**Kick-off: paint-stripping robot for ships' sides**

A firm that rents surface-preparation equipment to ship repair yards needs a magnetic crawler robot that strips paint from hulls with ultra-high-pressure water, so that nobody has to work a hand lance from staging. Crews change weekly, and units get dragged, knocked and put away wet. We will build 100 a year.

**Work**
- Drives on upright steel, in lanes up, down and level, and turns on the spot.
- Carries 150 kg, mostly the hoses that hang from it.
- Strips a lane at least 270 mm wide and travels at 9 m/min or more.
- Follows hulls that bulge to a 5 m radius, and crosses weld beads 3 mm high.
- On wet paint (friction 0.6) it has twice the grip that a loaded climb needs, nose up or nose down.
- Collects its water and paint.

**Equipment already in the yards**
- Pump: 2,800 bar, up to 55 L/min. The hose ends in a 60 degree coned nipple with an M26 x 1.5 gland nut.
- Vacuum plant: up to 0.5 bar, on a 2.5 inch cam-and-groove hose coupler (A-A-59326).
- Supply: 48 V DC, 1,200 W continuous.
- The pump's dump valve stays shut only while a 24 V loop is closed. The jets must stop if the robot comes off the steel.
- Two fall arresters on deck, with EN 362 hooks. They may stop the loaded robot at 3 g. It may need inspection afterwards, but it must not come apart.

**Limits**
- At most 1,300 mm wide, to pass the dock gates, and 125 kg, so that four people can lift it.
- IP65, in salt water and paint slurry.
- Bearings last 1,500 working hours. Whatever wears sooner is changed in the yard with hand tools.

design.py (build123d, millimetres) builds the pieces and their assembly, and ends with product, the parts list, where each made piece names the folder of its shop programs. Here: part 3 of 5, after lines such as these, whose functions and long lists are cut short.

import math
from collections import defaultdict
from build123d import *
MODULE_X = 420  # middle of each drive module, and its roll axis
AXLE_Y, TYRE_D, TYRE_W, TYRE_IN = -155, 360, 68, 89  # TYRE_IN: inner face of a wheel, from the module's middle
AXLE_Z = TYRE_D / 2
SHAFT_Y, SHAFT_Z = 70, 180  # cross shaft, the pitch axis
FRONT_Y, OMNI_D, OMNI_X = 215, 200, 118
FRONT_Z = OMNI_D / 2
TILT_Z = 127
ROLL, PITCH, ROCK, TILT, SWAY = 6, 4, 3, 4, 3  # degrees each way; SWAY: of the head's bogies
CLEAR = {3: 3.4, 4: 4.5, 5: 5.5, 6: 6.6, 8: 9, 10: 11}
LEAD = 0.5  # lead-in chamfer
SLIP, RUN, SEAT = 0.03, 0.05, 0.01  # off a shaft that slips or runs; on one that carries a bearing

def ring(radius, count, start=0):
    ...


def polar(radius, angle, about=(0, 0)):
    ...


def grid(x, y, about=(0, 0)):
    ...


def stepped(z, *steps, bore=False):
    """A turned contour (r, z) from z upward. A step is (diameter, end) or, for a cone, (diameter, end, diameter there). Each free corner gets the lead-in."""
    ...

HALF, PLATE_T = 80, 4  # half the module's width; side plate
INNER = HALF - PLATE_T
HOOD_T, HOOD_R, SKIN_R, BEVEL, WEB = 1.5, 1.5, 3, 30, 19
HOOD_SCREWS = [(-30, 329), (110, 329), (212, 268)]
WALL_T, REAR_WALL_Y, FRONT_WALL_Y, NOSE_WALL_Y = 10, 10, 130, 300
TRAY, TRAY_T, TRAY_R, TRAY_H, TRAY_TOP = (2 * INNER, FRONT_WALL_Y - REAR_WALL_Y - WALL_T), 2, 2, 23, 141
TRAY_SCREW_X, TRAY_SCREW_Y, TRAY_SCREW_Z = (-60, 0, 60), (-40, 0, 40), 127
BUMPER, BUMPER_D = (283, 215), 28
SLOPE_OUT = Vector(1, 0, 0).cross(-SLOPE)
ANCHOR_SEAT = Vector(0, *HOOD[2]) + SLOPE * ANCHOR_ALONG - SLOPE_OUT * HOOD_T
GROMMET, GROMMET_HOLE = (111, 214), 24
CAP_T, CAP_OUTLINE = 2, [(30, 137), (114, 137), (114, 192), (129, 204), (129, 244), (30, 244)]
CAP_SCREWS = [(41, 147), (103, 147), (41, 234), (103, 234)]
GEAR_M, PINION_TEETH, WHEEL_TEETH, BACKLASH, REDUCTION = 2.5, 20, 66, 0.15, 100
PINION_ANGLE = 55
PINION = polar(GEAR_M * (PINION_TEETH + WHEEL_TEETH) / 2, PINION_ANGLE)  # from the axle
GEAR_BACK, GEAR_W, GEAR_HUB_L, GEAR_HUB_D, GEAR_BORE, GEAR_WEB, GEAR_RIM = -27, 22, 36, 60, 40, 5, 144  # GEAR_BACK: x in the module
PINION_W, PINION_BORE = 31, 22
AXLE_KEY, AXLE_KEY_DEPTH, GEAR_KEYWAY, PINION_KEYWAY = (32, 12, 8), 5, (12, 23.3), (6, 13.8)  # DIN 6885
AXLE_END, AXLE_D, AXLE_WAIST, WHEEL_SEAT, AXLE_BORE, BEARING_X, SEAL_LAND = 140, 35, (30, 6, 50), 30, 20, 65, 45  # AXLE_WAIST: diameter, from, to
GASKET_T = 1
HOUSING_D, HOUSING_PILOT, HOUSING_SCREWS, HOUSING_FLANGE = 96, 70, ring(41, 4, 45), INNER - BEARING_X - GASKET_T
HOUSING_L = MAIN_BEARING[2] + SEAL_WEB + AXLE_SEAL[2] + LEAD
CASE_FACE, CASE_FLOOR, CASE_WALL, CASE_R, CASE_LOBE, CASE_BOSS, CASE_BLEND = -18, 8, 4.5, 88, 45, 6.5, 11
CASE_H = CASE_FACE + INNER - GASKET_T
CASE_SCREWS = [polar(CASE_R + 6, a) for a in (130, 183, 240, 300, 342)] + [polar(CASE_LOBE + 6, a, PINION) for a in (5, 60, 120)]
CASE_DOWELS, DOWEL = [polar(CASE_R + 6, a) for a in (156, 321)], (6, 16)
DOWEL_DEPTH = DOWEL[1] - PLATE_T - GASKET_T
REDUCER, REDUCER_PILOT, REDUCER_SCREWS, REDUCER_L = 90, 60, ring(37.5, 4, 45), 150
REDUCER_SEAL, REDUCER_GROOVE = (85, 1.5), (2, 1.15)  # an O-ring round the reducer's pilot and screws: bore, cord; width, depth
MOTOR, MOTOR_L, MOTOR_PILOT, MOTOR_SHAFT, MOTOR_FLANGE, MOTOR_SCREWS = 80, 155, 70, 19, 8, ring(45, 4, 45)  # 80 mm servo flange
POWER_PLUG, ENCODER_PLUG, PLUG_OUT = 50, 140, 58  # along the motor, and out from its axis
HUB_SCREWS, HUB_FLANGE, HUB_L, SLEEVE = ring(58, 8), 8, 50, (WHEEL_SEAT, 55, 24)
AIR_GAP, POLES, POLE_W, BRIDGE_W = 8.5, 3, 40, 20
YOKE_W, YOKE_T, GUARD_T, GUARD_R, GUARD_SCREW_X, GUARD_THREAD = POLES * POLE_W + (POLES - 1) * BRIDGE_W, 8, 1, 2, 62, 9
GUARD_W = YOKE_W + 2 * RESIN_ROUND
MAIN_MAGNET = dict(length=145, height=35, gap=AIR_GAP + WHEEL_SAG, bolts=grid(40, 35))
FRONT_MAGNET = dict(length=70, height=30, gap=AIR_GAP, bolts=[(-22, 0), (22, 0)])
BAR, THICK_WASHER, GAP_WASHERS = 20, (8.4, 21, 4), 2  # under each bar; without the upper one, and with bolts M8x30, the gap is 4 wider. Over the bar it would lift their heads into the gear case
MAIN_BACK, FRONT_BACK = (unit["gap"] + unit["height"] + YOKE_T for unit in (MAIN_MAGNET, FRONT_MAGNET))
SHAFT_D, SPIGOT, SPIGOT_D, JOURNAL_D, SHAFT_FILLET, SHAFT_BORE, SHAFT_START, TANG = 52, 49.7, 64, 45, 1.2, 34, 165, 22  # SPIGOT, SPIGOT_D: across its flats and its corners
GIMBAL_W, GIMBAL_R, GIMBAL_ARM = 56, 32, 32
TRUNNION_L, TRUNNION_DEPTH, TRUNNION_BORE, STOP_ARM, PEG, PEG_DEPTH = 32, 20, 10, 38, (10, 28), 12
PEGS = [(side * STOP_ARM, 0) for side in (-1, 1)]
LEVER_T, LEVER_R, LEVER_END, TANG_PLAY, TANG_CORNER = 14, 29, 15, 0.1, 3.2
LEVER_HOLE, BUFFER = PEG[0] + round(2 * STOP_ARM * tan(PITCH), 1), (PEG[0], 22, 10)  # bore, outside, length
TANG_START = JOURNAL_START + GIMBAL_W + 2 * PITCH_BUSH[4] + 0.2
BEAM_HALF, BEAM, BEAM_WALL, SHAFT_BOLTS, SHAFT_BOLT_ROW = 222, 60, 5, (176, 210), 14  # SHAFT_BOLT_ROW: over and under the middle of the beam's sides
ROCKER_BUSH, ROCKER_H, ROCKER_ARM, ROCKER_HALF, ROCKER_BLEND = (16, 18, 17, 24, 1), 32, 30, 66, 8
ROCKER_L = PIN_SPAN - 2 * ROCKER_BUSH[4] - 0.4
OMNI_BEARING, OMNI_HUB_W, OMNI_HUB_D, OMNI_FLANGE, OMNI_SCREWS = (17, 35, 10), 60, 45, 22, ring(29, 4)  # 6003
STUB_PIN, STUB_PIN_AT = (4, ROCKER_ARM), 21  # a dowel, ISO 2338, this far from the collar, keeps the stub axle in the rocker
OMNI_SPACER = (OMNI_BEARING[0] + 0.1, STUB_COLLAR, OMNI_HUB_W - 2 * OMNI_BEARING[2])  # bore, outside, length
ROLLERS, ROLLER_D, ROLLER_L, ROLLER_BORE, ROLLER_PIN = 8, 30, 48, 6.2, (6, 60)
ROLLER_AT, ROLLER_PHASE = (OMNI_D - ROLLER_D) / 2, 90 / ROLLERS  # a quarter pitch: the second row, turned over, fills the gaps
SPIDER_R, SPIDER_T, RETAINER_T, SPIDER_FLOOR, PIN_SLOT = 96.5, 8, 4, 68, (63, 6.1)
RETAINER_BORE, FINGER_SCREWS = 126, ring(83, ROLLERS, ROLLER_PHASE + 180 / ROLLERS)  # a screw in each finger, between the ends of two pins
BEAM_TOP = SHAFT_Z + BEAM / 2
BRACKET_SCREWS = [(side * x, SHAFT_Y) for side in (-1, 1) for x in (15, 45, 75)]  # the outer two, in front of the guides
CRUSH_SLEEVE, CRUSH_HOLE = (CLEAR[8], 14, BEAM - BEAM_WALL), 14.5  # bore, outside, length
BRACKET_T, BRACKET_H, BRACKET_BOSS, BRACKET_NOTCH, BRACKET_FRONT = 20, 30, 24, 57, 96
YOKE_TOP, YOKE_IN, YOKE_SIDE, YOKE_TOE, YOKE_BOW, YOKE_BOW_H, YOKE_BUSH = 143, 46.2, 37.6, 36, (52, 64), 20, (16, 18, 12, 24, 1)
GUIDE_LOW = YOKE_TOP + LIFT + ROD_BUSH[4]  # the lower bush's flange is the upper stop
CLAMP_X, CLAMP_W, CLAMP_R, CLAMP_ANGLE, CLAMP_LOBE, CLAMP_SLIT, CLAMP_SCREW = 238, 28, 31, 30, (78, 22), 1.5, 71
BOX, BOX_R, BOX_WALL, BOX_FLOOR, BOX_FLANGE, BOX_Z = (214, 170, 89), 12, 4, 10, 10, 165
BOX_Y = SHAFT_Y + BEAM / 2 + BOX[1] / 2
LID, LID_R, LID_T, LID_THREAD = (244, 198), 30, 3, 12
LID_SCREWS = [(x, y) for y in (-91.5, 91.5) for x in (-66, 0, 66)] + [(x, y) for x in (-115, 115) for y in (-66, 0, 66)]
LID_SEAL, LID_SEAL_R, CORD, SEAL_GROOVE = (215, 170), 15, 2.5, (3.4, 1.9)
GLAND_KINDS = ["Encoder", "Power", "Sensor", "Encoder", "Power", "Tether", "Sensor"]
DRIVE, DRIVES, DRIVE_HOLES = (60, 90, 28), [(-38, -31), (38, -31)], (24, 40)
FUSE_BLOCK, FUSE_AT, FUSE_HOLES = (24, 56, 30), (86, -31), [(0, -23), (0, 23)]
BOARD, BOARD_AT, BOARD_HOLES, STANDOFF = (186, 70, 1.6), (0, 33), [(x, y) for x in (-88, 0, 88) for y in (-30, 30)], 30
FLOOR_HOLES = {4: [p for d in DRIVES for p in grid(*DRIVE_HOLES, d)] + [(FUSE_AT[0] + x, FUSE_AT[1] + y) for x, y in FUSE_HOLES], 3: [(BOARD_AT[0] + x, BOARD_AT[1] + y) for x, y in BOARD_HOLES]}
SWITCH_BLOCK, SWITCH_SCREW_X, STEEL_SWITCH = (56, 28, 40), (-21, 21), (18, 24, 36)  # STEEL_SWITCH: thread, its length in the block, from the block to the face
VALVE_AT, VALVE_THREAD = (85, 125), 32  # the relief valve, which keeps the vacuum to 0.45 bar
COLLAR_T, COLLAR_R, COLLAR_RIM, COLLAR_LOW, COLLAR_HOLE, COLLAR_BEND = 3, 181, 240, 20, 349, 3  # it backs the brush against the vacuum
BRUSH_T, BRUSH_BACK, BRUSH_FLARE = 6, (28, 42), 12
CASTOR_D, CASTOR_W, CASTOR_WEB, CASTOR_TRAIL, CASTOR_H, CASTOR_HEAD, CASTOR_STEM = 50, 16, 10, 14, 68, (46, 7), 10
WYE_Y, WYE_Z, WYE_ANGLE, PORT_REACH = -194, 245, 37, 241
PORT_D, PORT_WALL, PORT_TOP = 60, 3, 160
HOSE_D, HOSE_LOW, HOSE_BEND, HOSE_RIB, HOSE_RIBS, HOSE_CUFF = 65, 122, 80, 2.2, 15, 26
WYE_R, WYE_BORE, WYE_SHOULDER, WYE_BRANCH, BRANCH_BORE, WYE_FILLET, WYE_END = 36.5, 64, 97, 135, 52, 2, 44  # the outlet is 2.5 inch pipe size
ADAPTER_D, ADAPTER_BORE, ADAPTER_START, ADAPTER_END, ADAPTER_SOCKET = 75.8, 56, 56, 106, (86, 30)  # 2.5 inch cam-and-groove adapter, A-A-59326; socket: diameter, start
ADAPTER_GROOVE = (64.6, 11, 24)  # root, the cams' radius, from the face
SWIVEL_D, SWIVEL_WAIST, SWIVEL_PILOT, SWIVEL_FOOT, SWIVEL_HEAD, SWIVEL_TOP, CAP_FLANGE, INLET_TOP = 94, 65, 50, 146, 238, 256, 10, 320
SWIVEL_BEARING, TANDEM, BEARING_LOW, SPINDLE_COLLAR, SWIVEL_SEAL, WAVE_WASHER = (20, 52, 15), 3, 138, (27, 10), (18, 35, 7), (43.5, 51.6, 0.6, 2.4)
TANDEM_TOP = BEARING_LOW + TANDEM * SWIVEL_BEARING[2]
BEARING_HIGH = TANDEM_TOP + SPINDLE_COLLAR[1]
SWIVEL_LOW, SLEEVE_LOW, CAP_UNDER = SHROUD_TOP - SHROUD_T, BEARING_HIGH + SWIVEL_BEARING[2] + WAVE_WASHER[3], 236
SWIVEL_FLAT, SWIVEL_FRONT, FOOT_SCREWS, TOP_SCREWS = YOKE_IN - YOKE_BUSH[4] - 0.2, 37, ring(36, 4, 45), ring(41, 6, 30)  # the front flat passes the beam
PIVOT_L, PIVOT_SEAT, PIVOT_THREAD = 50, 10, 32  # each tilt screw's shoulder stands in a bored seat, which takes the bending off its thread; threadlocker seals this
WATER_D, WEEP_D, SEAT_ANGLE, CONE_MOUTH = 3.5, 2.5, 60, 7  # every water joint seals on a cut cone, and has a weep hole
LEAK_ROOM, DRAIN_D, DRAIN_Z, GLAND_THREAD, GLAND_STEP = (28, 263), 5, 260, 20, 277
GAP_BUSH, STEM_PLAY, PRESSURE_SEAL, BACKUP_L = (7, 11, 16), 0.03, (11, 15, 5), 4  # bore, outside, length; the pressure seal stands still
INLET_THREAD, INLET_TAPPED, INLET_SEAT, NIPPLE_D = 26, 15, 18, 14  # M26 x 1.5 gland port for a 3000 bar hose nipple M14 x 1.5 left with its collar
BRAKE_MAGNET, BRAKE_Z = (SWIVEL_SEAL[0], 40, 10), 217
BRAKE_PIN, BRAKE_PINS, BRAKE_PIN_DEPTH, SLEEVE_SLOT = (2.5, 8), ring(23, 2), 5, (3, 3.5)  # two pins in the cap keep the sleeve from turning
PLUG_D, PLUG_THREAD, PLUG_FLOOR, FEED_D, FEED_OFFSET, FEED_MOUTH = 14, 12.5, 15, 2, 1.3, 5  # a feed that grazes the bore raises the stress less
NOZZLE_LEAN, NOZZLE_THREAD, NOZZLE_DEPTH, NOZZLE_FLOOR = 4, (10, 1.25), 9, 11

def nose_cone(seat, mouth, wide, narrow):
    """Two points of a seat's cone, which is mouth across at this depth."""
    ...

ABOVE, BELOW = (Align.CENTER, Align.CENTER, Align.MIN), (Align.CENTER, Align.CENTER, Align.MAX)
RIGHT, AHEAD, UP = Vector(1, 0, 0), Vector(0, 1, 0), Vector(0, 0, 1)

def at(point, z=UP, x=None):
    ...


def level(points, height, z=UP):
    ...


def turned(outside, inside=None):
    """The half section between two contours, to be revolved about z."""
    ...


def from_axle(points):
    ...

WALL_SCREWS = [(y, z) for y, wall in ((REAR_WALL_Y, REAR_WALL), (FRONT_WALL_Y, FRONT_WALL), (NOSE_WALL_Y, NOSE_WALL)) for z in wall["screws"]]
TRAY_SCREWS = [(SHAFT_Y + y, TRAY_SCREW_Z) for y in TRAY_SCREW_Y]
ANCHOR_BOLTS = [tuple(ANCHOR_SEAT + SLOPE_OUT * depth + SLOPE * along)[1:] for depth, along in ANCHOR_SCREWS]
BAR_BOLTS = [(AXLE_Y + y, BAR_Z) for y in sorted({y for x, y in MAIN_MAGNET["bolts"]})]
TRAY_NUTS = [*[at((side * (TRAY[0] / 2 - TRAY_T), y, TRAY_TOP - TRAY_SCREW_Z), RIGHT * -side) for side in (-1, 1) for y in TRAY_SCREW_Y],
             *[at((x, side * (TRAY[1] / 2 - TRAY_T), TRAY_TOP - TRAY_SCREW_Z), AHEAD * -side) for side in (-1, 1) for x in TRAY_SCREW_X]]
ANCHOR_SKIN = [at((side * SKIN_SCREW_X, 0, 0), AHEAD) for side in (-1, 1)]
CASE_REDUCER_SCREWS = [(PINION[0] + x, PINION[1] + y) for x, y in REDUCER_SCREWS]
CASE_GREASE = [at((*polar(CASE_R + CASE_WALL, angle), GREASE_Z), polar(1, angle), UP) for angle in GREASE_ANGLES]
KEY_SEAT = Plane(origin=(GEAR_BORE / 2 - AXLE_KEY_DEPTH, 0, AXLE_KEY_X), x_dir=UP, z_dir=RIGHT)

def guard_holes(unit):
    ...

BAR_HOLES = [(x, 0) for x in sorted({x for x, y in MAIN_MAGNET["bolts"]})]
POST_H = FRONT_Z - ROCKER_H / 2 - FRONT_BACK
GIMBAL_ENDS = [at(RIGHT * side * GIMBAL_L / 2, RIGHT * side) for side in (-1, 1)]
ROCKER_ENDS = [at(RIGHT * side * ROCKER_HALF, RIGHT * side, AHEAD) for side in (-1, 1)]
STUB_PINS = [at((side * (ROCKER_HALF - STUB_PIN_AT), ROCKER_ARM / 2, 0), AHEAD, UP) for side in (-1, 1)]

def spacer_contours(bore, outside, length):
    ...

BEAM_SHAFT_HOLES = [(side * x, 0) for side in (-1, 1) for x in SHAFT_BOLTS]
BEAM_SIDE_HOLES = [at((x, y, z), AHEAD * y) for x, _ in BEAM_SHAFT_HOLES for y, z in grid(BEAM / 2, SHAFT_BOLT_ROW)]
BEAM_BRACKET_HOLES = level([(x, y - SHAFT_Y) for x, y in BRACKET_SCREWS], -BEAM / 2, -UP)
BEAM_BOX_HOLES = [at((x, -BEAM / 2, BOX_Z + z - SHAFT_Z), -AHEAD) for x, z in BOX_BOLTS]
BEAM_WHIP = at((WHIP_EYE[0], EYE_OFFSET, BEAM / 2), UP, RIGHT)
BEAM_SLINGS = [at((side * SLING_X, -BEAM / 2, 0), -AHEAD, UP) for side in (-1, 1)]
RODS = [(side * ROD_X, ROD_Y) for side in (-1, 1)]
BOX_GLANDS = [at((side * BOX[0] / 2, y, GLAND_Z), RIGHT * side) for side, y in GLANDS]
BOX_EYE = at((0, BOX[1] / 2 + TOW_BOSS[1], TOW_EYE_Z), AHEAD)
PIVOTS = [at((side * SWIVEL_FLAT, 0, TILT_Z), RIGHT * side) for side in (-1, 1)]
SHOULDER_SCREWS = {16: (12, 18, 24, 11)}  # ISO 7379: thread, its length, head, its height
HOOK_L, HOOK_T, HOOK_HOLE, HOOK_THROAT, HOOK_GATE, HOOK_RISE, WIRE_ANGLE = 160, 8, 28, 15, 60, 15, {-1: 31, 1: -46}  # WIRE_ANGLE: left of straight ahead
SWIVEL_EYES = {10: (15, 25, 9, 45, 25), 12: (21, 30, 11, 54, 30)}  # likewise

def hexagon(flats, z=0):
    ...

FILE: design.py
def eye_centre(d):
    return SWIVEL_EYES[d][3] / 2 + d / 3


def make_swivel_eye(d):
    """Its ring turns about its screw into the line of the pull; drawn as one piece"""
    length, collar, high, outer, inner = SWIVEL_EYES[d]
    head = eye_centre(d) - inner / 2 + d / 3
    with BuildPart() as eye:
        revolve(turned([(d / 2 - 1, -length), (d / 2, 1 - length), (d / 2, 0), (collar / 2, 0), (collar / 2, 0.7 * high), (0.4 * collar, high), (0.6 * d, high), (0.6 * d, head)]), Axis.Z)
        with Locations(at((0, 0, eye_centre(d)), AHEAD)):
            Torus((outer + inner) / 4, (outer - inner) / 4)
        extrude(hexagon(2 * d / 3, head + 2), -7, mode=Mode.SUBTRACT)
    return eye.part


def make_flange_bolt(length):
    with BuildPart() as bolt:
        revolve(turned([(3.1, -length), (4, 1.25 - length), (4, 0), (9, 0), (9, 1.2), (6.4, 2.3)]), Axis.Z)
        extrude(hexagon(13), 8.1)
    return bolt.part


def make_wave_washer():
    """At its working height; it is 4.8 high when free."""
    bore, outside, thick, high = WAVE_WASHER
    wave = lambda d: Edge.make_spline([(*polar(d / 2, angle), (high - thick) / 2 * (1 + math.cos(math.radians(3 * angle)))) for angle in range(0, 360, 10)], periodic=True)
    with BuildPart() as washer:
        extrude(Face.make_surface_from_curves(wave(bore), wave(outside)), thick, dir=UP)
    return washer.part


def make_grease_fitting(head):
    """head: the contour over its hexagon."""
    with BuildPart() as fitting:
        revolve(turned([(2.4, -5.5), (3, -4.9), (3, 3), *head]), Axis.Z)
        extrude(hexagon(7), 3)
        Cylinder(1.25, 5.5, align=BELOW, mode=Mode.SUBTRACT)
    return fitting.part


def make_grease_nipple():
    return make_grease_fitting([(2.45, 4.4), (2.45, 5.8), (3.25, 6.8), (3.25, 7.9), (1.6, 10.5)])


def make_relief_valve():
    return make_grease_fitting([(3, 7), (2.2, 7.8)])


SWITCH_L = 42


def make_vacuum_switch():
    with BuildPart() as switch:
        revolve(turned([(4.2, -15), (5, -14.2), (5, 0), (9, 0), (9, 8), (10, 9), (10, 30), (6, 34), (5, SWITCH_L)]), Axis.Z)
        extrude(hexagon(19), 8)
        Cylinder(1.5, 15, align=BELOW, mode=Mode.SUBTRACT)
    return switch.part


def make_steel_switch():
    """Drawn with its lock nut as one piece; its z runs to its face."""
    d, inside, reach = STEEL_SWITCH
    with BuildPart() as switch:
        revolve(turned([(d / 2 - 1, -inside), (d / 2, 1 - inside), (d / 2, reach)]), Axis.Z)
        extrude(hexagon(24), 4)
    return switch.part


VALVE_L, VALVE_FLATS, VALVE_NUT = 26, 41, 5


def make_vacuum_valve():
    """Air comes in by the holes under its hood; its poppet and spring are undrawn"""
    r = VALVE_THREAD / 2
    with BuildPart() as valve:
        revolve(turned([(r - 1, -VALVE_L), (r, 1 - VALVE_L), (r, 0), (r + 3, 0), (r + 3, 15), (r + 2, 16)]), Axis.Z)
        extrude(hexagon(VALVE_FLATS), 4)
        Cylinder(r - 3, VALVE_L, align=BELOW, mode=Mode.SUBTRACT)
        with Locations(*[at((x, y, 9.5), (x, y, 0)) for x, y in ring(r + 3, 10)]):
            Hole(4, 4)
    return valve.part


def make_valve_nut():
    with BuildPart() as nut:
        extrude(hexagon(VALVE_FLATS), VALVE_NUT)
        Hole(VALVE_THREAD / 2)
    return nut.part


def make_o_ring(bore, cord):
    with BuildPart() as seal:
        Torus((bore + cord) / 2, cord / 2)
    return seal.part


def make_shoulder_screw(d, length):
    thread, stud, head, high = SHOULDER_SCREWS[d]
    with BuildPart() as screw:
        revolve(turned(stepped(-stud, (thread, 0), (d - 0.03, length), (head, length + high))), Axis.Z)
        extrude(hexagon(d / 2, length + high), -0.6 * high, mode=Mode.SUBTRACT)
    return screw.part


def hook_outline():
    """Its throat opens toward the gate; x runs to the wire."""
    with BuildSketch() as outline:
        Circle(32)
        Polygon((4, 31.7), (4, -31.7), (112, -17), (124, -6), (142, -6), (142, 6), (124, 6), (112, 17), align=None)
        with Locations((HOOK_L, 0)):
            Circle(20)
            Circle(11, mode=Mode.SUBTRACT)
        Circle(HOOK_HOLE / 2, mode=Mode.SUBTRACT)
    return outline.sketch


def make_safety_hook():
    with BuildPart() as hook:
        extrude(hook_outline(), HOOK_T / 2, both=True)
        fillet(hook.edges().filter_by(Plane.XY), 2.5)
        Box(60, HOOK_THROAT, HOOK_T, rotation=(0, 0, HOOK_GATE), align=(Align.MIN, Align.CENTER, Align.CENTER), mode=Mode.SUBTRACT)
    return hook.part


def make_hook_gate():
    with BuildPart() as gate:
        with Locations(Rot(0, 0, HOOK_GATE) * Pos(23, 0)):
            Box(14, HOOK_THROAT, HOOK_T - 2)
    return gate.part


def make_cable_gland(cable_d):
    """As tightened on its cable."""
    with BuildPart() as gland:
        revolve(turned([(9.3, -7), (10, -6.3), (10, 0), (11.5, 0), (11.5, 18), (10.3, 21.6), (7.7, 24)]), Axis.Z)
        extrude(hexagon(24), 5.8)
        extrude(hexagon(24, 6.8), 8.6)
        Hole(cable_d / 2)
    return gland.part


def make_grommet():
    with BuildPart() as grommet:
        revolve(turned([(15.5, -PLATE_T - 2), (15.5, -PLATE_T), (GROMMET_HOLE / 2, -PLATE_T), (GROMMET_HOLE / 2, 0), (15.5, 0), (14.5, 2)]), Axis.Z)
        Hole(10.2)
    return grommet.part


def make_pitch_buffer():
    with BuildPart() as buffer:  # as squeezed into the lever
        Cylinder(BUFFER[1] / 2 + 0.02, BUFFER[2], align=BELOW)
        Hole(BUFFER[0] / 2)
    return buffer.part


def make_standoff():
    with BuildPart() as standoff:
        extrude(hexagon(5.5), STANDOFF)
        Cylinder(3 / 2, 6, align=BELOW)
        with Locations((0, 0, STANDOFF)):
            Hole(3 / 2, 7)
    return standoff.part


def make_lid_seal():
    with BuildPart() as seal:
        with BuildLine():
            path = FilletPolyline(*grid(LID_SEAL[0] / 2, LID_SEAL[1] / 2), radius=LID_SEAL_R, close=True)
        with BuildSketch(Plane(path @ 0, z_dir=path % 0)):
            Circle(CORD / 2)
        sweep()
    return seal.part


def make_magnet(width, unit):
    with BuildPart() as magnet:
        Box(width, unit["length"], unit["height"], align=ABOVE)
        chamfer(magnet.edges(), LEAD)
    return magnet.part


def make_expansion_sleeve():
    with BuildPart() as sleeve:
        revolve(turned(*spacer_contours(SLEEVE[0] - SLIP - 0.04, SLEEVE[1] + 0.04, SLEEVE[2])), Axis.Z)  # as tightened
        with Locations(*level(ring(sum(SLEEVE[:2]) / 4, 6), SLEEVE[2])):
            Cylinder(5, 6, align=ABOVE)
            with Locations((0, 0, 6)):
                Hole(2.7, 3)
    return sleeve.part


# The reducer and the motor share one frame: z along the output shaft from the flange, x along the motor.
DRIVE_LINE = Plane(origin=(0, 0, REDUCER / 2), x_dir=AHEAD, z_dir=RIGHT)
OUTPUT_END = GEAR_BACK - CASE_FACE - PINION_W + 0.5
MOTOR_SPINDLE, MOTOR_END = REDUCER_L - 35, REDUCER_L + MOTOR_L


def reducer_output(play=0.0):
    return turned([(r + play, z + play * math.copysign(1, z - 45)) for r, z in stepped(OUTPUT_END, (PINION_BORE - 0.02, GEAR_BACK - CASE_FACE), (30, 35), (40, 55), (30, 75))])


def reducer_input(play=0.0):
    return turned([(10 + play, 20.6 - play), (10 + play, MOTOR_SPINDLE - 4 - play), (17 + play, MOTOR_SPINDLE - 4 - play), (17 + play, REDUCER_L - 4 + 40 * play)])


def motor_rotor(play=0.0):
    return turned([(r + play, z + play * math.copysign(1, z - REDUCER_L - 50)) for r, z in stepped(MOTOR_SPINDLE, (MOTOR_SHAFT, REDUCER_L + 20), (44, REDUCER_L + 90), (12, MOTOR_END - 10))])


def make_reducer_case():
    with BuildPart() as case:
        Box(REDUCER, REDUCER, REDUCER, align=ABOVE)
        chamfer(case.edges().filter_by(Axis.Z), 6)
        Cylinder(REDUCER_PILOT / 2 - 0.02, 5, align=BELOW)
        with Locations(DRIVE_LINE):
            add(Solid.revolve(turned(stepped(REDUCER / 2 - 1, (86, 85), (84, 87), (86, REDUCER_L - 24))).face(), 360, Axis.Z))
        with BuildSketch(DRIVE_LINE.offset(REDUCER_L)):
            RectangleRounded(MOTOR, MOTOR, 8)
        extrude(amount=-25)
        with Locations(DRIVE_LINE.offset(REDUCER_L)):
            Hole(MOTOR_PILOT / 2, 3.5)
            with Locations(*MOTOR_SCREWS):
                Hole(6 / 2, 16)
        with Locations(*level(REDUCER_SCREWS, 0, -UP)):
            Hole(6 / 2, 15)
        revolve(reducer_output(0.05), Axis.Z, mode=Mode.SUBTRACT)
        revolve(DRIVE_LINE * reducer_input(0.05), Axis(DRIVE_LINE.origin, RIGHT), mode=Mode.SUBTRACT)
    return case.part


def make_reducer_output():
    with BuildPart() as shaft:
        revolve(reducer_output(), Axis.Z)
        with BuildSketch(Plane(origin=(8, 0, OUTPUT_END + 15), x_dir=UP, z_dir=RIGHT)):
            SlotOverall(28, PINION_KEYWAY[0] - 0.02)
        extrude(amount=5.5)
        with Locations(at((0, 0, OUTPUT_END), -UP)):
            Hole(8 / 2, 19)
    return shaft.part


def make_reducer_input():
    with BuildPart() as shaft:
        revolve(DRIVE_LINE * reducer_input(), Axis(DRIVE_LINE.origin, RIGHT))
        with Locations(DRIVE_LINE.offset(MOTOR_SPINDLE)):
            Cylinder(MOTOR_SHAFT / 2, 35, align=ABOVE, mode=Mode.SUBTRACT)
            Box(12.3, 6, 35, align=(Align.MIN, Align.CENTER, Align.MIN), mode=Mode.SUBTRACT)
    return shaft.part


def make_servo_case():
    with BuildPart() as case:
        with BuildSketch(DRIVE_LINE.offset(REDUCER_L)):
            RectangleRounded(MOTOR, MOTOR, 8)
            with Locations(*MOTOR_SCREWS):
                Circle(CLEAR[6] / 2, mode=Mode.SUBTRACT)
        extrude(amount=MOTOR_FLANGE)
        with BuildSketch(DRIVE_LINE.offset(REDUCER_L + MOTOR_FLANGE)):  # stator and brake, with room for the flange screws
            Rectangle(MOTOR, MOTOR)
            with Locations(*grid(MOTOR / 2, MOTOR / 2)):
                RectangleRounded(30, 30, 7, mode=Mode.SUBTRACT)
        extrude(amount=MOTOR_L - MOTOR_FLANGE - 28)
        with Locations(DRIVE_LINE.offset(MOTOR_END)):
            Cylinder(37, 28, align=BELOW)  # encoder
        with Locations(DRIVE_LINE.offset(REDUCER_L)):
            Cylinder(MOTOR_PILOT / 2 - 0.02, 3, align=BELOW)
        for along, way in ((POWER_PLUG, -AHEAD), (ENCODER_PLUG, -RIGHT)):  # keyed, angled plugs
            with Locations((REDUCER_L + along, 0, REDUCER / 2 - PLUG_OUT - 11)):
                Box(22, 22, PLUG_OUT - 24, align=ABOVE)
            with Locations(at((REDUCER_L + along, 0, REDUCER / 2 - PLUG_OUT), way)):
                Cylinder(9.5, 20, align=ABOVE)
        revolve(DRIVE_LINE * motor_rotor(0.05), Axis(DRIVE_LINE.origin, RIGHT), mode=Mode.SUBTRACT)
    return case.part


def make_servo_rotor():
    with BuildPart() as rotor:
        revolve(DRIVE_LINE * motor_rotor(), Axis(DRIVE_LINE.origin, RIGHT))
        with Locations(DRIVE_LINE.offset(MOTOR_SPINDLE + 3)):
            Box(12, 6, 25, align=(Align.MIN, Align.CENTER, Align.MIN))
    return rotor.part


def make_servo_drive():
    with BuildPart() as drive:
        Box(*DRIVE[:2], 3, align=ABOVE)
        Box(DRIVE[0], DRIVE[1] - 22, DRIVE[2] - 6, align=ABOVE)
        with Locations((0, -20, DRIVE[2] - 6), (0, 10, DRIVE[2] - 6)):  # power and signal plugs
            Box(DRIVE[0] - 10, 10, 6, align=ABOVE)
        with Locations(*grid(*DRIVE_HOLES)):
            Hole(CLEAR[4] / 2)
    return drive.part


def make_fuse_block():
    with BuildPart() as block:
        Box(*FUSE_BLOCK[:2], 3, align=ABOVE)
        Box(FUSE_BLOCK[0], FUSE_BLOCK[1] - 20, FUSE_BLOCK[2], align=ABOVE)
        with Locations(*FUSE_HOLES):
            Hole(CLEAR[4] / 2)
    return block.part


# A castor stands on z = 0 and trails toward +y. Its bearings are undrawn.
CASTOR_AXLE, CASTOR_RACE = at((0, CASTOR_TRAIL, CASTOR_D / 2), RIGHT, AHEAD), CASTOR_H - CASTOR_HEAD[1]


def make_castor_head():
    with BuildPart() as head:
        revolve(turned(stepped(CASTOR_RACE - 6, (16, CASTOR_RACE), (CASTOR_HEAD[0], CASTOR_H), (12, CASTOR_H + CASTOR_STEM))), Axis.Z)
    return head.part


def make_castor_fork():
    under = CASTOR_RACE - 8
    with BuildPart() as fork:
        revolve(turned(stepped(under, (CASTOR_HEAD[0] - 4, CASTOR_RACE - 0.1))), Axis.Z)
        with BuildSketch(Plane.YZ):
            Polygon((-18, under), (CASTOR_TRAIL - 10, CASTOR_D / 2 - 4.5), (CASTOR_TRAIL + 11, CASTOR_D / 2), (20, under), align=None)
            with Locations((CASTOR_TRAIL, CASTOR_D / 2)):
                Circle(11)
        extrude(amount=CASTOR_WEB / 2, both=True)
        with Locations((0, 0, CASTOR_RACE - 6.1)):
            Cylinder(8.04, 7, align=ABOVE, mode=Mode.SUBTRACT)
        with Locations(CASTOR_AXLE):
            Hole(5.04)
    return fork.part


def make_castor_wheels():
    inner, outer = CASTOR_WEB / 2 + 0.3, CASTOR_WEB / 2 + 1 + CASTOR_W
    half = [(5, inner), (10, inner), (10, outer - CASTOR_W), (CASTOR_D / 2 - 1.5, outer - CASTOR_W), (CASTOR_D / 2, outer - CASTOR_W + 1.5), (CASTOR_D / 2, outer - 1.5), (CASTOR_D / 2 - 1.5, outer)]
    with BuildPart() as wheels:
        revolve(turned([(r, -z) for r, z in half[::-1]] + half), Axis.Z)
    return wheels.part


def make_ring_brush():
    """As pressed on the hull; its bristles are drawn as one wall"""
    inside = [(COLLAR_R + BRUSH_FLARE, 0), (COLLAR_R + BRUSH_FLARE / 3, BRUSH_BACK[0] / 3), (COLLAR_R + 0.3, COLLAR_LOW), *[(COLLAR_R - 0.02, z) for z in BRUSH_BACK]]
    with BuildPart() as brush:
        revolve(turned([(r + BRUSH_T + 0.02, z) for r, z in inside], inside), Axis.Z)
    return brush.part


HOSE_REACH = PORT_REACH - WYE_SHOULDER - WYE_FILLET


def make_suction_hose():
    """Rises from its port and bends toward +x."""
    with BuildPart() as hose:
        with BuildLine(Plane.XZ):
            path = FilletPolyline((0, HOSE_LOW), (0, WYE_Z), (HOSE_REACH, WYE_Z), radius=HOSE_BEND)
        with BuildSketch(Plane.XY.offset(HOSE_LOW)):
            Circle(HOSE_D / 2)
            Circle(PORT_D / 2 - 0.02, mode=Mode.SUBTRACT)
        sweep()
        spots = [(HOSE_CUFF + (path.length - 2 * HOSE_CUFF) * k / (HOSE_RIBS - 1)) / path.length for k in range(HOSE_RIBS)]
        with Locations(*[at(path @ s, path % s, AHEAD) for s in spots]):
            add(Solid.revolve(turned([(HOSE_D / 2 - 1, -3), (HOSE_D / 2 + HOSE_RIB, -1.2), (HOSE_D / 2 + HOSE_RIB, 1.2), (HOSE_D / 2 - 1, 3)], [(HOSE_D / 2 - 1.2, 0)]).face(), 360, Axis.Z))
    return hose.part


def make_hose_clip(d, width=12):
    with BuildPart() as clip:
        Cylinder(d / 2 + 0.8, width)
        with Locations(at((d / 2 + 5, 0, 0), AHEAD)):
            Cylinder(5, 18)
            extrude(at((d / 2 + 5, 0, 0), AHEAD) * hexagon(7), 15)
        Hole(d / 2)
    return clip.part


def make_suction_adapter():
    """Its z runs from the Y-piece's middle toward the hose."""
    (socket, start), (root, cam, back) = ADAPTER_SOCKET, ADAPTER_GROOVE
    with BuildPart() as adapter:
        revolve(turned(stepped(start, (socket, ADAPTER_START), (ADAPTER_D, ADAPTER_END - 2), (ADAPTER_D, ADAPTER_END, ADAPTER_D - 3)),
                       stepped(start, (2 * WYE_R + 0.6, WYE_END), (WYE_BORE, ADAPTER_START, ADAPTER_BORE), (ADAPTER_BORE, ADAPTER_END), bore=True)), Axis.Z)
        with Locations((0, 0, ADAPTER_END - back)):
            Torus(root / 2 + cam, cam, mode=Mode.SUBTRACT)
    return adapter.part


COUPLER_L, MAIN_HOSE_D, FERRULE_D, BAND_AT = 125, 80, 86, 84


def make_coupler():
    """Its mouth is on z = 0; the cam arms lie back along the hose."""
    deep = ADAPTER_END - ADAPTER_START
    with BuildPart() as coupler:
        revolve(turned(stepped(0, (94, 10), (90, deep + 14), (78, deep + 22), (FERRULE_D, COUPLER_L - 30), (MAIN_HOSE_D + 2, COUPLER_L)),
                       [(ADAPTER_D / 2 + 2, 0), (ADAPTER_D / 2 + 0.1, 3), (ADAPTER_D / 2 + 0.1, deep), (WYE_BORE / 2 - 3, deep), (WYE_BORE / 2 - 3, COUPLER_L)]), Axis.Z)
        for side in (-1, 1):
            with BuildSketch(Plane.XZ):
                Polygon(*[(side * x, z) for x, z in ((42, 12), (56, 18), (59, 34), (54, 50), (56, 84), (60, 100), (54, 102), (49, 84), (47, 48), (42, 44))], align=None)
            extrude(amount=7, both=True)
            with Locations(at((side * 58, 0, 112), AHEAD)):
                Torus(12, 1.5)
    return coupler.part


HOSE_END_L = 58


def make_hose_end():
    """The gland nut turns on the nipple, and pushes its cone home by the collar; drawn as one piece"""
    nose, r, thread = nose_cone(INLET_SEAT, CONE_MOUTH, NIPPLE_D - 3, 4.6), INLET_THREAD / 2, INLET_TAPPED - 2.5
    with BuildPart() as end:
        revolve(turned([*nose, (nose[1][0], -thread), (r - 1, -thread), (r, 1 - thread), (r, 3), (NIPPLE_D / 2, 3), (NIPPLE_D / 2, 18), (14, 20), (14, HOSE_END_L)]), Axis.Z)
        extrude(hexagon(27, 3), 11)
        Hole(WATER_D / 2)
    return end.part


def make_bar_plug():
    nose, thread = nose_cone(PLUG_FLOOR, CONE_MOUTH, 8, 5.4), PLUG_THREAD - 1.5
    with BuildPart() as plug:
        revolve(turned([*nose, (nose[1][0], -thread), (PLUG_D / 2 - 1, -thread), (PLUG_D / 2, 1 - thread), (PLUG_D / 2, 0)]), Axis.Z)
        extrude(hexagon(6), -6, mode=Mode.SUBTRACT)
    return plug.part


def make_nozzle():
    """Its nose seals in the hole's cone, so its hexagon stands clear."""
    nose, thread = nose_cone(NOZZLE_FLOOR, FEED_MOUTH, 7, 2.8), NOZZLE_DEPTH - 1
    with BuildPart() as nozzle:
        revolve(turned([*nose, (nose[1][0], -thread), (4.3, -thread), (5, 0.7 - thread), (5, 1)]), Axis.Z)
        extrude(hexagon(11, 1), 7)
        Hole(FEED_D / 2)
    return nozzle.part


# ================================================================ where each copy sits, and the order of assembly
# Screws are stainless. Those without a lock nut go in with threadlocker, but for the coned ones in the water's way
PLACES, BODIES, JOINS, JOINTS, COUPLES, STOPS, DRIVEN, CABLES, SPRINGS, BENDS = defaultdict(list), defaultdict(list, frame=[]), [], [], [], [], [], [], [], []


def new(piece, body, *places):
    """Adds copies of a piece to a body, and gives their names."""
    PLACES[piece] += places
    names = [f"{piece}-{k + 1}" for k in range(len(PLACES[piece]) - len(places), len(PLACES[piece]))]
    BODIES[body] += names
    return names


def put(names, way=None, travel=60, **more):
    return {"put": names, **({"from": list(way), "travel": travel} if way else {}), **more}


def group(name, steps, way=None, travel=60):
    return [{"group": name, "steps": steps}, put(["@" + name], way, travel)]


def join(these, those, how):
    JOINS.extend([a, b, how] for a, b in zip(these, those if len(those) > 1 else those * len(these)))


def out_of(place):
    return place.z_axis.direction


def fit(piece, body, places, travel=60):
    """Copies that each go in against their own z: one step for each direction."""
    ways = defaultdict(list)
    for name, place in zip(new(piece, body, *places), places):
        ways[tuple(round(v, 6) + 0.0 for v in out_of(place))].append(name)
    return [put(names, way, travel) for way, names in ways.items()]


def named(steps):
    return [name for step in steps for name in step["put"]]


def pressed(piece, body, places, into, travel=60):
    steps = fit(piece, body, places, travel)
    join(named(steps), into, "press")
    return steps


def bonded(piece, body, places, into):
    """A slip fit, set in retaining compound."""
    steps = fit(piece, body, places)
    join(named(steps), into, "glue")
    return steps


def hinge(name, on, moves, point, axis, swing=None, **more):
    passive = {"range": [-swing, swing], "holds_by": "load"} if swing else {}
    JOINTS.append({"name": name, "type": "hinge", "on": on, "moves": moves, "at": list(point), "axis": list(axis), **passive, **more})


def side_on(x, about=(0, 0), turn=0):
    """For what is drawn as seen from the right: its x is forward, its y up, its z to the right."""
    return at((x, *about), RIGHT, AHEAD) * Rot(0, 0, turn)


def across(x, points, way):
    return [at((x, y, z), RIGHT * way, AHEAD) for y, z in points]


def bearing(kind, place, inner_body, outer_body):
    return new(f"{kind} inner ring", inner_body, place), new(f"{kind} outer ring", outer_body, place)


def magnet_unit(kind, blocks, unit, body, place):
    """A Halbach row: poles of alternate sense with crosswise blocks between them, bonded under their yoke in a jig. Gives the steps that can it, and the one that pots it."""
    yoke = new(f"{kind} yoke", body, place * Pos(0, 0, unit["gap"] + unit["height"]))
    steps = [put(yoke)]
    for piece, count in zip(blocks, (POLES, POLES - 1)):
        row = new(piece, body, *[place * Pos((k - (count - 1) / 2) * (POLE_W + BRIDGE_W), 0, unit["gap"]) for k in range(count)])
        join(row, yoke, "glue")
        steps.append(put(row, -UP))
    guard, resin = new(f"{kind} guard", body, place), new(f"{kind} potting", body, place)
    ends = fit(f"{kind} guard end", body, [place * at(RIGHT * side * GUARD_W / 2, RIGHT * side, AHEAD * side) for side in (-1, 1)])
    join(named(ends), guard, "weld")  # TIG, tight all round, before the blocks come near
    join(resin, guard, "glue")
    steps += [*group(guard[0].lower(), [put(guard), *ends], -UP), *fit("Button screw M4x8", body, [place * screw * Pos(0, 0, GUARD_T) for screw in guard_holes(unit)])]
    return steps, put(resin, in_place="poured")


def main_wheel(name, body, place):
    """place: on the axle's shoulder, z outward."""
    way, middle = out_of(place), (place * Pos(0, 0, TYRE_W / 2)).position
    rim, tyre = new("Wheel rim", body, place), new("Tyre" if way.X > 0 else "Left tyre", body, side_on(middle.X, (AXLE_Y, AXLE_Z)))
    join(tyre, rim, "overmould")
    hub = new("Wheel hub", body, place)
    steps = [put(rim), put(tyre, -way, 80), put(hub, way, 80), *fit("Button screw M6x12", body, [place * p for p in level(HUB_SCREWS, 0, -UP)])]
    sleeve = new("Expansion sleeve", body, place * Pos(0, 0, HUB_L - SLEEVE[2]))
    return [*group(name, steps, way, 80), put(sleeve, way)], sleeve, hub, tyre


def omni_wheel(name, rocker, place):
    """place: the wheel's middle, z outward."""
    hub, way = new("Omni hub", name, place), out_of(place)
    steps = [put(hub), put(new("Omni spacer", rocker, place * Pos(0, 0, -OMNI_SPACER[2] / 2)), way)]
    for face in (place, place * Rot(180, 0, 0)):
        row = face * Pos(0, 0, OMNI_FLANGE / 2)
        inner, outer = bearing("Omni bearing", face * Pos(0, 0, OMNI_HUB_W / 2 - OMNI_BEARING[2]), rocker, name)
        join(outer, hub, "press")
        steps += [put(inner + outer, out_of(row), 30), put(new("Omni spider", name, row), out_of(row), 40), *fit("Button screw M5x16", name, [row * p for p in level(OMNI_SCREWS, SPIDER_T)], 40)]
        for k in range(ROLLERS):
            middle = row * Rot(0, 0, ROLLER_PHASE + k * 360 / ROLLERS) * at((ROLLER_AT, 0, SPIDER_T - ROLLER_PIN[0] / 2 - 0.1), AHEAD)
            pair = [put(new("Roller", name, middle)), put(new("Roller pin", name, middle * Pos(0, 0, -ROLLER_PIN[1] / 2)), out_of(middle))]
            steps += group(f"{name} roller {len(PLACES['Roller'])}", pair, out_of(row), 40)
        steps += [put(new("Pin retainer", name, row * Pos(0, 0, SPIDER_T)), out_of(row), 40), *fit("Button screw M5x12", name, [row * p for p in level(FINGER_SCREWS, SPIDER_T + RETAINER_T)], 40)]
    end = place * Pos(0, 0, OMNI_HUB_W / 2)
    hinge(name, rocker, name, place.position, RIGHT)
    return [*group(name, steps, way, 90), *fit("Washer M12", rocker, [end]), *fit("Lock nut M12", rocker, [end * Pos(0, 0, 2.5)])]


def side_wall(name, body, axle_body, x, side):
    """A side plate with its bearing, which is pressed onto the axle by its inner ring; the seal follows from outside. The left one is the gear case's lid."""
    plate = new("Side plate", body, side_on(x + side * (HALF + INNER) / 2 - PLATE_T / 2))
    seat, = across(x + side * BEARING_X, [(AXLE_Y, AXLE_Z)], side)
    housing, (inner, outer) = new("Bearing housing", body, seat), bearing("Axle bearing", seat, axle_body, body)
    join(outer, housing, "press")
    steps = [put(housing), put(inner + outer, RIGHT * -side, 40), *fit("Housing gasket", body, [seat * Pos(0, 0, HOUSING_FLANGE)], 40), put(plate, RIGHT * side, 40),
             *fit("Sealing screw M6x16" if side < 0 else "Button screw M6x16", body, across(x + side * HALF, from_axle(HOUSING_SCREWS), side))]
    seal = new("Axle seal", body, seat * at(UP * (HOUSING_L - LEAD), -UP))
    join(seal, housing, "press")
    return [*group(name, steps, RIGHT * side, 130), put(seal, RIGHT * side, 70)], plate, inner


def gearbox(hand, x):
    body, wheels, pinion_body, motor_body = f"{hand} module", f"{hand} wheels", f"{hand} pinion", f"{hand} motor"
    pinion_at, = from_axle([PINION])
    unit, case_at = side_on(x + CASE_FACE, pinion_at), side_on(x - INNER + GASKET_T, (AXLE_Y, AXLE_Z))
    mesh = PINION_ANGLE + 180 + 180 / PINION_TEETH  # a gap faces the wheel's tooth
    output, rotor = new("Reducer output", pinion_body, unit * Rot(0, 0, mesh)), new("Servo rotor", motor_body, unit)
    reducer, drive_in, servo = new("Reducer case", body, unit), new("Reducer input", motor_body, unit), new("Servo case", body, unit)
    case, pinion = new("Gear case", body, case_at), new("Pinion", pinion_body, side_on(x + GEAR_BACK, pinion_at, mesh))
    pinion_end, = across(x + GEAR_BACK - PINION_W, [pinion_at], -1)
    axle_at = side_on(x, (AXLE_Y, AXLE_Z), PINION_ANGLE)
    axle, gear = new("Axle", wheels, axle_at), new("Gear wheel", wheels, axle_at * Pos(0, 0, GEAR_BACK))
    key = pressed("Axle key", wheels, [axle_at * KEY_SEAT.location], axle)
    seal = new("Case seal", body, case_at * at((0, 0, CASE_H), -UP))
    join(seal, case, "press")
    steps = [put(case), *[step for piece, p in zip(("Grease nipple", "Relief valve"), CASE_GREASE) for step in fit(piece, body, [case_at * p], 30)],
             *bonded("Case dowel", body, [case_at * p for p in level(CASE_DOWELS, DOWEL_DEPTH, -UP)], case),
             *fit("Reducer seal", body, [unit * Pos(0, 0, REDUCER_SEAL[1] / 2 - REDUCER_GROOVE[1])]),
             put(reducer + drive_in + output, RIGHT), *fit("Countersunk screw M6x20", body, [case_at * p for p in level(CASE_REDUCER_SCREWS, CASE_H - CASE_FLOOR, -UP)], 90),
             put(servo + rotor, AHEAD), *fit("Cap screw M6x20", body, [unit * DRIVE_LINE.location * p for p in level(MOTOR_SCREWS, REDUCER_L + MOTOR_FLANGE)], 180),
             put(pinion, -RIGHT), *fit("End washer", pinion_body, [pinion_end]), *fit("Button screw M8x16", pinion_body, [pinion_end * Pos(0, 0, 3)]),
             *group(f"{hand} axle", [put(axle), *key, put(gear, -RIGHT, 130), put(new("Axle shim", wheels, axle_at * Pos(0, 0, -BEARING_X)), -RIGHT, 90)], -RIGHT, 240),
             put(seal, RIGHT, 180), put(new("Case gasket", body, case_at * Pos(0, 0, -GASKET_T)), -RIGHT, 80)]
    hinge(wheels, body, wheels, (x, AXLE_Y, AXLE_Z), RIGHT)
    hinge(pinion_body, body, pinion_body, (x, *pinion_at), RIGHT)
    hinge(motor_body, body, motor_body, (unit * DRIVE_LINE.location).position, AHEAD)
    COUPLES.extend([{"follows": pinion_body, "drive": wheels, "ratio": -WHEEL_TEETH / PINION_TEETH, "between": pinion + gear},
                    {"follows": motor_body, "drive": pinion_body, "ratio": REDUCTION, "between": drive_in + output, "unit": True}])
    # 2.39 N m x 330 at 85 % would give 670; the drive's current limit keeps to the reducer's 110 N m, and 175 for starting.
    DRIVEN.append({"joint": wheels, "by": servo + rotor, "rated": 350, "peak": 560, "speed": round(3000 * 6 * PINION_TEETH / WHEEL_TEETH / REDUCTION, 1), "brake": True})
    return steps, axle


def lever_place(side):
    return across(side * (SHAFT_START + TANG_START), [(SHAFT_Y, SHAFT_Z)], side)[0]

def spine(hand, side, x):
    """The three cross walls, with the tray, the gimbal and the rocker between them. The pitch lever waits on its pegs for the cross shaft."""
    body, gimbal_body, rocker_body = f"{hand} module", f"{hand} gimbal", f"{hand} rocker"
    rear, front, nose = [new(piece, body, at((x, y + WALL_T / 2, 0), -AHEAD, RIGHT)) for piece, y in (("Rear wall", REAR_WALL_Y), ("Front wall", FRONT_WALL_Y), ("Nose wall", NOSE_WALL_Y))]
    gimbal_at, = across(x, [(SHAFT_Y, SHAFT_Z)], side)
    gimbal = new("Gimbal", gimbal_body, gimbal_at)
    gimbal_steps = [put(gimbal), *pressed("Pitch bush", gimbal_body, [gimbal_at * at(UP * k * GIMBAL_W / 2, UP * k) for k in (-1, 1)], gimbal),
                    *bonded("Trunnion", gimbal_body, [gimbal_at * end * Pos(0, 0, -TRUNNION_DEPTH) for end in GIMBAL_ENDS], gimbal)]
    pegs = bonded("Pitch peg", gimbal_body, [gimbal_at * p for p in level(PEGS, GIMBAL_W / 2 - PEG_DEPTH)], gimbal)
    lever_at = lever_place(side)
    lever = new("Pitch lever", "frame", lever_at)
    buffers = pressed("Pitch buffer", "frame", [lever_at * p for p in level(PEGS, LEVER_T)], lever, 30)
    BENDS.extend([buffer, peg] for buffer, peg in zip(named(buffers), named(pegs)))
    STOPS.extend({"joint": f"{hand} pitch", "at": sign * PITCH, "between": lever + named(pegs)[:1]} for sign in (-1, 1))
    gimbal_steps += [*pegs, *group(f"{hand} lever", [put(lever), *buffers], RIGHT * side, 30)]
    tray_at = at((x, SHAFT_Y, TRAY_TOP), -UP, RIGHT)
    tray = new("Floor tray", body, tray_at)
    tray_steps = [put(tray), *pressed("Clinch nut M6", body, [tray_at * p for p in TRAY_NUTS], tray, 3)]
    tray_screws = lambda y, way: fit("Button screw M6x16", body, [at((x + dx, y + way * WALL_T / 2, TRAY_SCREW_Z), AHEAD * way) for dx in TRAY_SCREW_X])
    canning, potting = magnet_unit("Front", ("Front pole magnet", "Front bridge magnet"), FRONT_MAGNET, rocker_body, Pos(x, FRONT_Y, 0))
    middle = Pos(x, FRONT_Y, FRONT_Z)
    rocker, bolts = new("Rocker", rocker_body, middle), [(x + dx, FRONT_Y + dy) for dx, dy in FRONT_MAGNET["bolts"]]
    stubs = bonded("Stub axle", rocker_body, [middle * end for end in ROCKER_ENDS], rocker)
    rocker_steps = [put(rocker), *pressed("Rocker bush", rocker_body, [middle * at(AHEAD * k * ROCKER_L / 2, AHEAD * k) for k in (-1, 1)], rocker), *stubs,
                    *pressed("Stub pin", rocker_body, [middle * p * Pos(0, 0, -STUB_PIN[1]) for p in STUB_PINS], rocker),
                    put(new("Rocker pin", body, middle * at((0, 0, 0), AHEAD)), AHEAD, 200),
                    *fit("Magnet post", rocker_body, [at((x, FRONT_Y, FRONT_BACK + POST_H / 2), -UP, RIGHT)]),
                    *group(f"{hand} front magnet", canning, -UP),
                    *fit("Thick washer M8", rocker_body, level(bolts, FRONT_Z + ROCKER_H / 2)), *fit("Hexagon bolt M8x80", rocker_body, level(bolts, FRONT_Z + ROCKER_H / 2 + THICK_WASHER[2]), 90), potting]
    bush = lambda wall, y, way: pressed("Roll bush", body, [at((x, y + way * WALL_T / 2, SHAFT_Z), AHEAD * way)], wall)
    nut = lambda y, way: fit("Lock nut M12", body, [at((x, y + way * WALL_T / 2, FRONT_Z), AHEAD * way)], 40)
    steps = [put(front), *bush(front, FRONT_WALL_Y, -1), *group(f"{hand} tray", tray_steps, -AHEAD), *tray_screws(FRONT_WALL_Y, 1),
             *group(f"{hand} rocker set", rocker_steps, AHEAD), *nut(FRONT_WALL_Y, -1), put(nose, AHEAD), *nut(NOSE_WALL_Y, 1),
             *group(f"{hand} gimbal set", gimbal_steps, -AHEAD, 140), *group(f"{hand} rear wall", [put(rear), *bush(rear, REAR_WALL_Y, 1)], -AHEAD), *tray_screws(REAR_WALL_Y, -1)]
    # These three let the wheels follow the hull's curve.
    hinge(f"{hand} pitch", "frame", gimbal_body, (x, SHAFT_Y, SHAFT_Z), RIGHT, PITCH)
    hinge(f"{hand} roll", gimbal_body, body, (x, SHAFT_Y, SHAFT_Z), AHEAD, ROLL)
    hinge(rocker_body, body, rocker_body, middle.position, AHEAD, ROCK)
    return group(f"{hand} spine", steps, RIGHT, 200), named(stubs)


def safety_hook(body, anchor, side):
    """The eye turns into the line of its fall arrester's wire, and the hook bears on its front."""
    inner = SWIVEL_EYES[12][4]
    pull = (Rot(HOOK_RISE, 0, 0) * Rot(0, 0, 90 + WIRE_ANGLE[side])).x_axis.direction
    across_ring = SLOPE_OUT.cross(pull).normalized()
    eye_steps = fit("Anchor eye", body, [at(anchor, SLOPE_OUT, across_ring.cross(SLOPE_OUT))])
    place = at(anchor + SLOPE_OUT * eye_centre(12) + pull * (inner / 2 + HOOK_HOLE / 2 - 0.6), pull.cross(across_ring) * side, pull)
    hook, gate = new("Safety hook", body, place), new("Hook gate", body, place)
    join(hook, named(eye_steps), "linked")
    along = lambda distance: (body, place.position + pull * (HOOK_L + distance), pull)
    cable(22, "black rubber", along(20), along(150))  # buffer
    cable(5, "stainless steel", along(150), along(330))
    if side < 0:  # the inspection tag, on a wire loop through the eye
        loop, tag = anchor + SLOPE_OUT * eye_centre(12) - pull * 6, anchor + SLOPE_OUT * 24 + (18, -112, -50)
        for way in (across_ring, -across_ring):
            cable(3, "stainless steel", (body, loop, way), (body, loop + way * 16 - pull * 12, -pull), (body, (loop + tag) / 2 + way * 24, tag - loop), (body, tag, (tag - loop) / 100 - way))
        cable(18, "#f0928a plastic", (body, tag, (0, -1, -0.4)), (body, tag + (2, -57, -22), (0, -1, -0.4)))
    return [*eye_steps, put(hook, pull, 200, turn={"at": list(place.position), "axis": list(out_of(place)), "angle": 180 - HOOK_GATE}), put(gate, out_of(place) * side)]


def module(hand, side):
    """The steps that build a drive module, those that hang it on its shaft, and those that close it."""
    x, body, wheels, rocker = side * MODULE_X, f"{hand} module", f"{hand} wheels", f"{hand} rocker"
    screws = lambda piece, points, way: fit(piece, body, across(x + way * HALF, points, way))
    frame_screws = lambda way: screws("Button screw M6x16", WALL_SCREWS, way) + screws("Button screw M6x12", TRAY_SCREWS, way) + screws("Button screw M8x20", ANCHOR_BOLTS + [BUMPER], way)
    steps, axle = gearbox(hand, x)
    (left_steps, left, left_ring), (right_steps, right, right_ring) = [side_wall(f"{hand} side {k}", body, wheels, x, way) for k, way in enumerate((-1, 1), 1)]
    join(left_ring + right_ring, axle, "press")
    spine_steps, stubs = spine(hand, side, x)
    anchor = Plane(ANCHOR_SEAT + RIGHT * x, RIGHT, RIGHT.cross(SLOPE_OUT)).location
    steps += [*left_steps, *screws("Button screw M6x16", from_axle(CASE_SCREWS), -1), *spine_steps,
              put(new("Anchor block", body, anchor) + new("Bumper bar", body, side_on(x, BUMPER)), RIGHT, 200), *frame_screws(-1), *right_steps, *frame_screws(1)]
    hanger, potting = magnet_unit("Main", ("Pole magnet", "Bridge magnet"), MAIN_MAGNET, body, Pos(x, AXLE_Y, 0))
    for y, z in BAR_BOLTS:
        bolts = [(x + dx, y) for dx, dy in BAR_HOLES]
        hanger += [put(new("Thick washer M8", body, *level(bolts, MAIN_BACK + k * THICK_WASHER[2])), UP) for k in range(GAP_WASHERS)]
        hanger += [put(new("Magnet bar", body, Pos(x, y, z)), UP), *fit("Hexagon bolt M8x35", body, level(bolts, z + BAR / 2))]
    steps += [*group(f"{hand} main magnet", [*hanger, potting], -UP, 100), *screws("Button screw M8x20", BAR_BOLTS, -1), *screws("Button screw M8x20", BAR_BOLTS, 1)]
    grommet = new("Grommet", body, *across(x - side * HALF, [GROMMET], -side))
    steps.append(put(grommet, RIGHT * -side, 30))
    tyres = []
    for way, place in ((side, "outer"), (-side, "inner")):
        wheel, sleeve, hub, tyre = main_wheel(f"{hand} {place} wheel", wheels, *across(x + way * TYRE_IN, [(AXLE_Y, AXLE_Z)], way))
        join(sleeve * 2, hub + axle, "press")  # its six screws draw its tapers tight in the hub and on the axle, and free them again
        tyres += tyre
        steps += wheel + omni_wheel(f"{hand} {place} omni", rocker, at((x + way * OMNI_X, FRONT_Y, FRONT_Z), RIGHT * way, -UP) * Rot(0, 0, -ROLLER_PHASE))

    end = lever_place(side)
    hang = [*group(body, steps, RIGHT * side, 220), *fit("End washer", "frame", [end * Pos(0, 0, LEVER_T)], 140),
            *fit("Button screw M8x16", "frame", [end * Pos(0, 0, LEVER_T + 3)], 140),
            put(new("Window cap", body, side_on(x + side * (HALF + CAP_T / 2) - CAP_T / 2)), path=[[side * 1, 0, 0], [0, 0, 260]]),
            *fit("Button screw M4x6", body, across(x + side * (HALF + CAP_T), CAP_SCREWS, side))]
    for sign in (-1, 1):
        STOPS.extend([{"joint": f"{hand} roll", "at": sign * ROLL, "between": (right if side < 0 else left) + [f"Cross shaft-{1 if side < 0 else 2}"]},
                      {"joint": rocker, "at": sign * ROCK, "between": [stubs[sign < 0], *(left if sign > 0 else right)]}])

    skin = new("Hood skin", body, Pos(x, 0, 0))
    hood = [put(skin)]
    for piece, way in (("Left cheek", -1), ("Right cheek", 1)):
        cheek = new(piece, body, side_on(x + way * INNER))
        join(cheek, skin, "weld")  # TIG, outside corner, dressed flush
        hood += group(f"{hand} {piece.lower()}", [put(cheek), *pressed("Clinch nut M5", body, across(x + way * (INNER - HOOD_T), HOOD_SCREWS, -way), cheek)], RIGHT * way)
    close = [*group(f"{hand} hood", hood, UP, 300), *screws("Button screw M5x10", HOOD_SCREWS, -1), *screws("Button screw M5x10", HOOD_SCREWS, 1),
             *fit("Button screw M5x8", body, [anchor * p * Pos(0, 0, HOOD_T) for p in ANCHOR_SKIN])]
    return hang, close + safety_hook(body, anchor.position, side), tyres


BOX_AT = Pos(0, BOX_Y, BOX_Z)


def frame():
    beam = Pos(0, SHAFT_Y, SHAFT_Z)
    nut = new("Nut M8", "frame", beam * at(BEAM_WHIP.position - UP * BEAM_WALL, -UP, RIGHT))
    tube = new("Centre beam", "frame", beam)
    steps = [put(tube), put(nut, RIGHT, 150), *fit("Beam eye", "frame", [beam * BEAM_WHIP])]
    steps += fit("Crush sleeve", "frame", [beam * p * Pos(0, 0, -CRUSH_SLEEVE[2]) for p in BEAM_BRACKET_HOLES + BEAM_BOX_HOLES])
    for side in (-1, 1):
        shaft = new("Cross shaft", "frame", *across(side * SHAFT_START, [(SHAFT_Y, SHAFT_Z)], side))
        join(shaft, tube, "glue")  # structural epoxy fills the gap to the tube's bore
        clamp_at = side_on(side * CLAMP_X, (SHAFT_Y, SHAFT_Z), CLAMP_ANGLE)
        clamp = new("Cable clamp", "frame", clamp_at)
        join(clamp, shaft, "clamp")
        pinch = lambda way: [clamp_at * at((CLAMP_SCREW, way * CLAMP_LOBE[1] / 2, 0), AHEAD * way)]
        steps += [put(shaft, RIGHT * side, 80), put(clamp, RIGHT * side, 260), *fit("Cap screw M5x30", "frame", pinch(1)), *fit("Lock nut M5", "frame", pinch(-1), 30)]
    bracket, guides = new("Guide bracket", "frame", Pos(0, 0, BEAM_TOP)), new("Spring guide", "frame", *level(RODS, 0))
    join(guides, bracket, "glue")  # a slip fit, set in retaining compound; the springs draw their shoulders against the bracket
    guide = [put(bracket), put(guides, -UP, 110), *pressed("Rod bush", "frame", level(RODS, GUIDE_LOW, -UP), guides)]
    shaft_bolts = [(x, SHAFT_Y) for x, y in BEAM_SHAFT_HOLES]
    steps += [*fit("Cap screw M8x16", "frame", level(shaft_bolts, BEAM_TOP) + level(shaft_bolts, BEAM_TOP - BEAM, -UP)),
              *fit("Button screw M8x16", "frame", [beam * p for p in BEAM_SIDE_HOLES]), *fit("Sling eye", "frame", [beam * p for p in BEAM_SLINGS])]
    floor = lambda points, z: [BOX_AT * p for p in level(points, BOX_FLOOR + z)]
    box = [put(new("Control box", "frame", BOX_AT)), *[step for kind, p in zip(GLAND_KINDS, BOX_GLANDS) for step in fit(f"{kind} gland", "frame", [BOX_AT * p])],
           *fit("Tow eye", "frame", [BOX_AT * at(BOX_EYE.position, AHEAD, UP)]), *fit("Servo drive", "frame", floor(DRIVES, 0), 100), *fit("Fuse block", "frame", floor([FUSE_AT], 0), 100),
           *fit("Cap screw M4x8", "frame", floor(FLOOR_HOLES[4], 3), 100), *fit("Standoff", "frame", floor(FLOOR_HOLES[3], 0), 100),
           *fit("Controller board", "frame", floor([BOARD_AT], STANDOFF), 100), *fit("Cap screw M3x6", "frame", floor(FLOOR_HOLES[3], STANDOFF + BOARD[2]), 100)]
    steps += [*group("box", box, AHEAD), *fit("Cap screw M8x70", "frame", [beam * p for p in BEAM_BOX_HOLES], 90), *group("guide", guide, -AHEAD, 100),
              *fit("Cap screw M8x90", "frame", level(BRACKET_SCREWS, BEAM_TOP + BRACKET_T), 100), *fit("Nut M8", "frame", level(BRACKET_SCREWS, BEAM_TOP - BEAM, -UP))]
    top = BOX_AT * Pos(0, 0, BOX[2])
    close = [*fit("Lid seal", "frame", [top * Pos(0, 0, CORD / 2 - SEAL_GROOVE[1])]), *fit("Box lid", "frame", [top]),
             *fit("Cap screw M5x12", "frame", [top * p for p in level(LID_SCREWS, LID_T)])]
    return steps, close


def swivel():
    """With the cap off, sleeve and rotor lift out by hand."""
    here = Pos(0, 0, 0)
    housing, spindle = new("Swivel housing", "head", here), new("Swivel spindle", "spray bar", here)
    rotor = [put(spindle)]
    for z, way in [*[(TANDEM_TOP - k * SWIVEL_BEARING[2], -UP) for k in range(1, TANDEM + 1)], (BEARING_HIGH, UP)]:
        inner, outer = bearing("Swivel bearing", Pos(0, 0, z), "spray bar", "head")
        join(inner, spindle, "press")
        rotor.append(put(inner + outer, way, 130))
    rotor += bonded("Brake magnet", "spray bar", [Pos(0, 0, BRAKE_Z)], spindle)
    cap = new("Swivel cap", "head", here)
    lip = new("Swivel seal", "head", Pos(0, 0, CAP_UNDER))  # its lip faces the leak
    join(lip, cap, "press")
    packing = (("Pressure seal", GLAND_STEP + BACKUP_L), ("Backup ring", GLAND_STEP), ("Gap bush", GLAND_STEP), ("Seal gland", GLAND_STEP))
    cap_steps = [put(cap), *[put(new(piece, "head", Pos(0, 0, z)), -UP, 70) for piece, z in packing], put(lip, -UP),
                 *bonded("Brake pin", "head", level(BRAKE_PINS, CAP_UNDER + BRAKE_PIN_DEPTH, -UP), cap)]
    back_to_back = [new("Swivel seal", "head", at(UP * (SWIVEL_LOW + SWIVEL_SEAL[2]), way)) for way in (UP, -UP)]  # one against the vacuum, one against the spray
    join(sum(back_to_back, []), housing, "press")
    yoke = new("Head yoke", "yoke", here)
    sides = [at((side * x, 0, TILT_Z), RIGHT * side * way) for side in (-1, 1) for x, way in ((YOKE_IN, -1), (YOKE_IN + YOKE_SIDE, 1))]
    return [put(housing), *group("spindle", rotor, UP, 220), *fit("Wave washer", "head", [Pos(0, 0, SLEEVE_LOW - WAVE_WASHER[3])], 90), *fit("Brake sleeve", "head", [here], 90),
            *group("cap", cap_steps, UP), *fit("Cap screw M6x20", "head", level(TOP_SCREWS, SWIVEL_TOP + CAP_FLANGE)), *[put(seal, -UP, 80) for seal in back_to_back],
            *group("yoke set", [put(yoke), *pressed("Tilt bush", "yoke", sides, yoke, 30)], -AHEAD, 100), *fit("Tilt screw", "head", [p * Pos(0, 0, -PIVOT_SEAT) for p in PIVOTS], 80)]
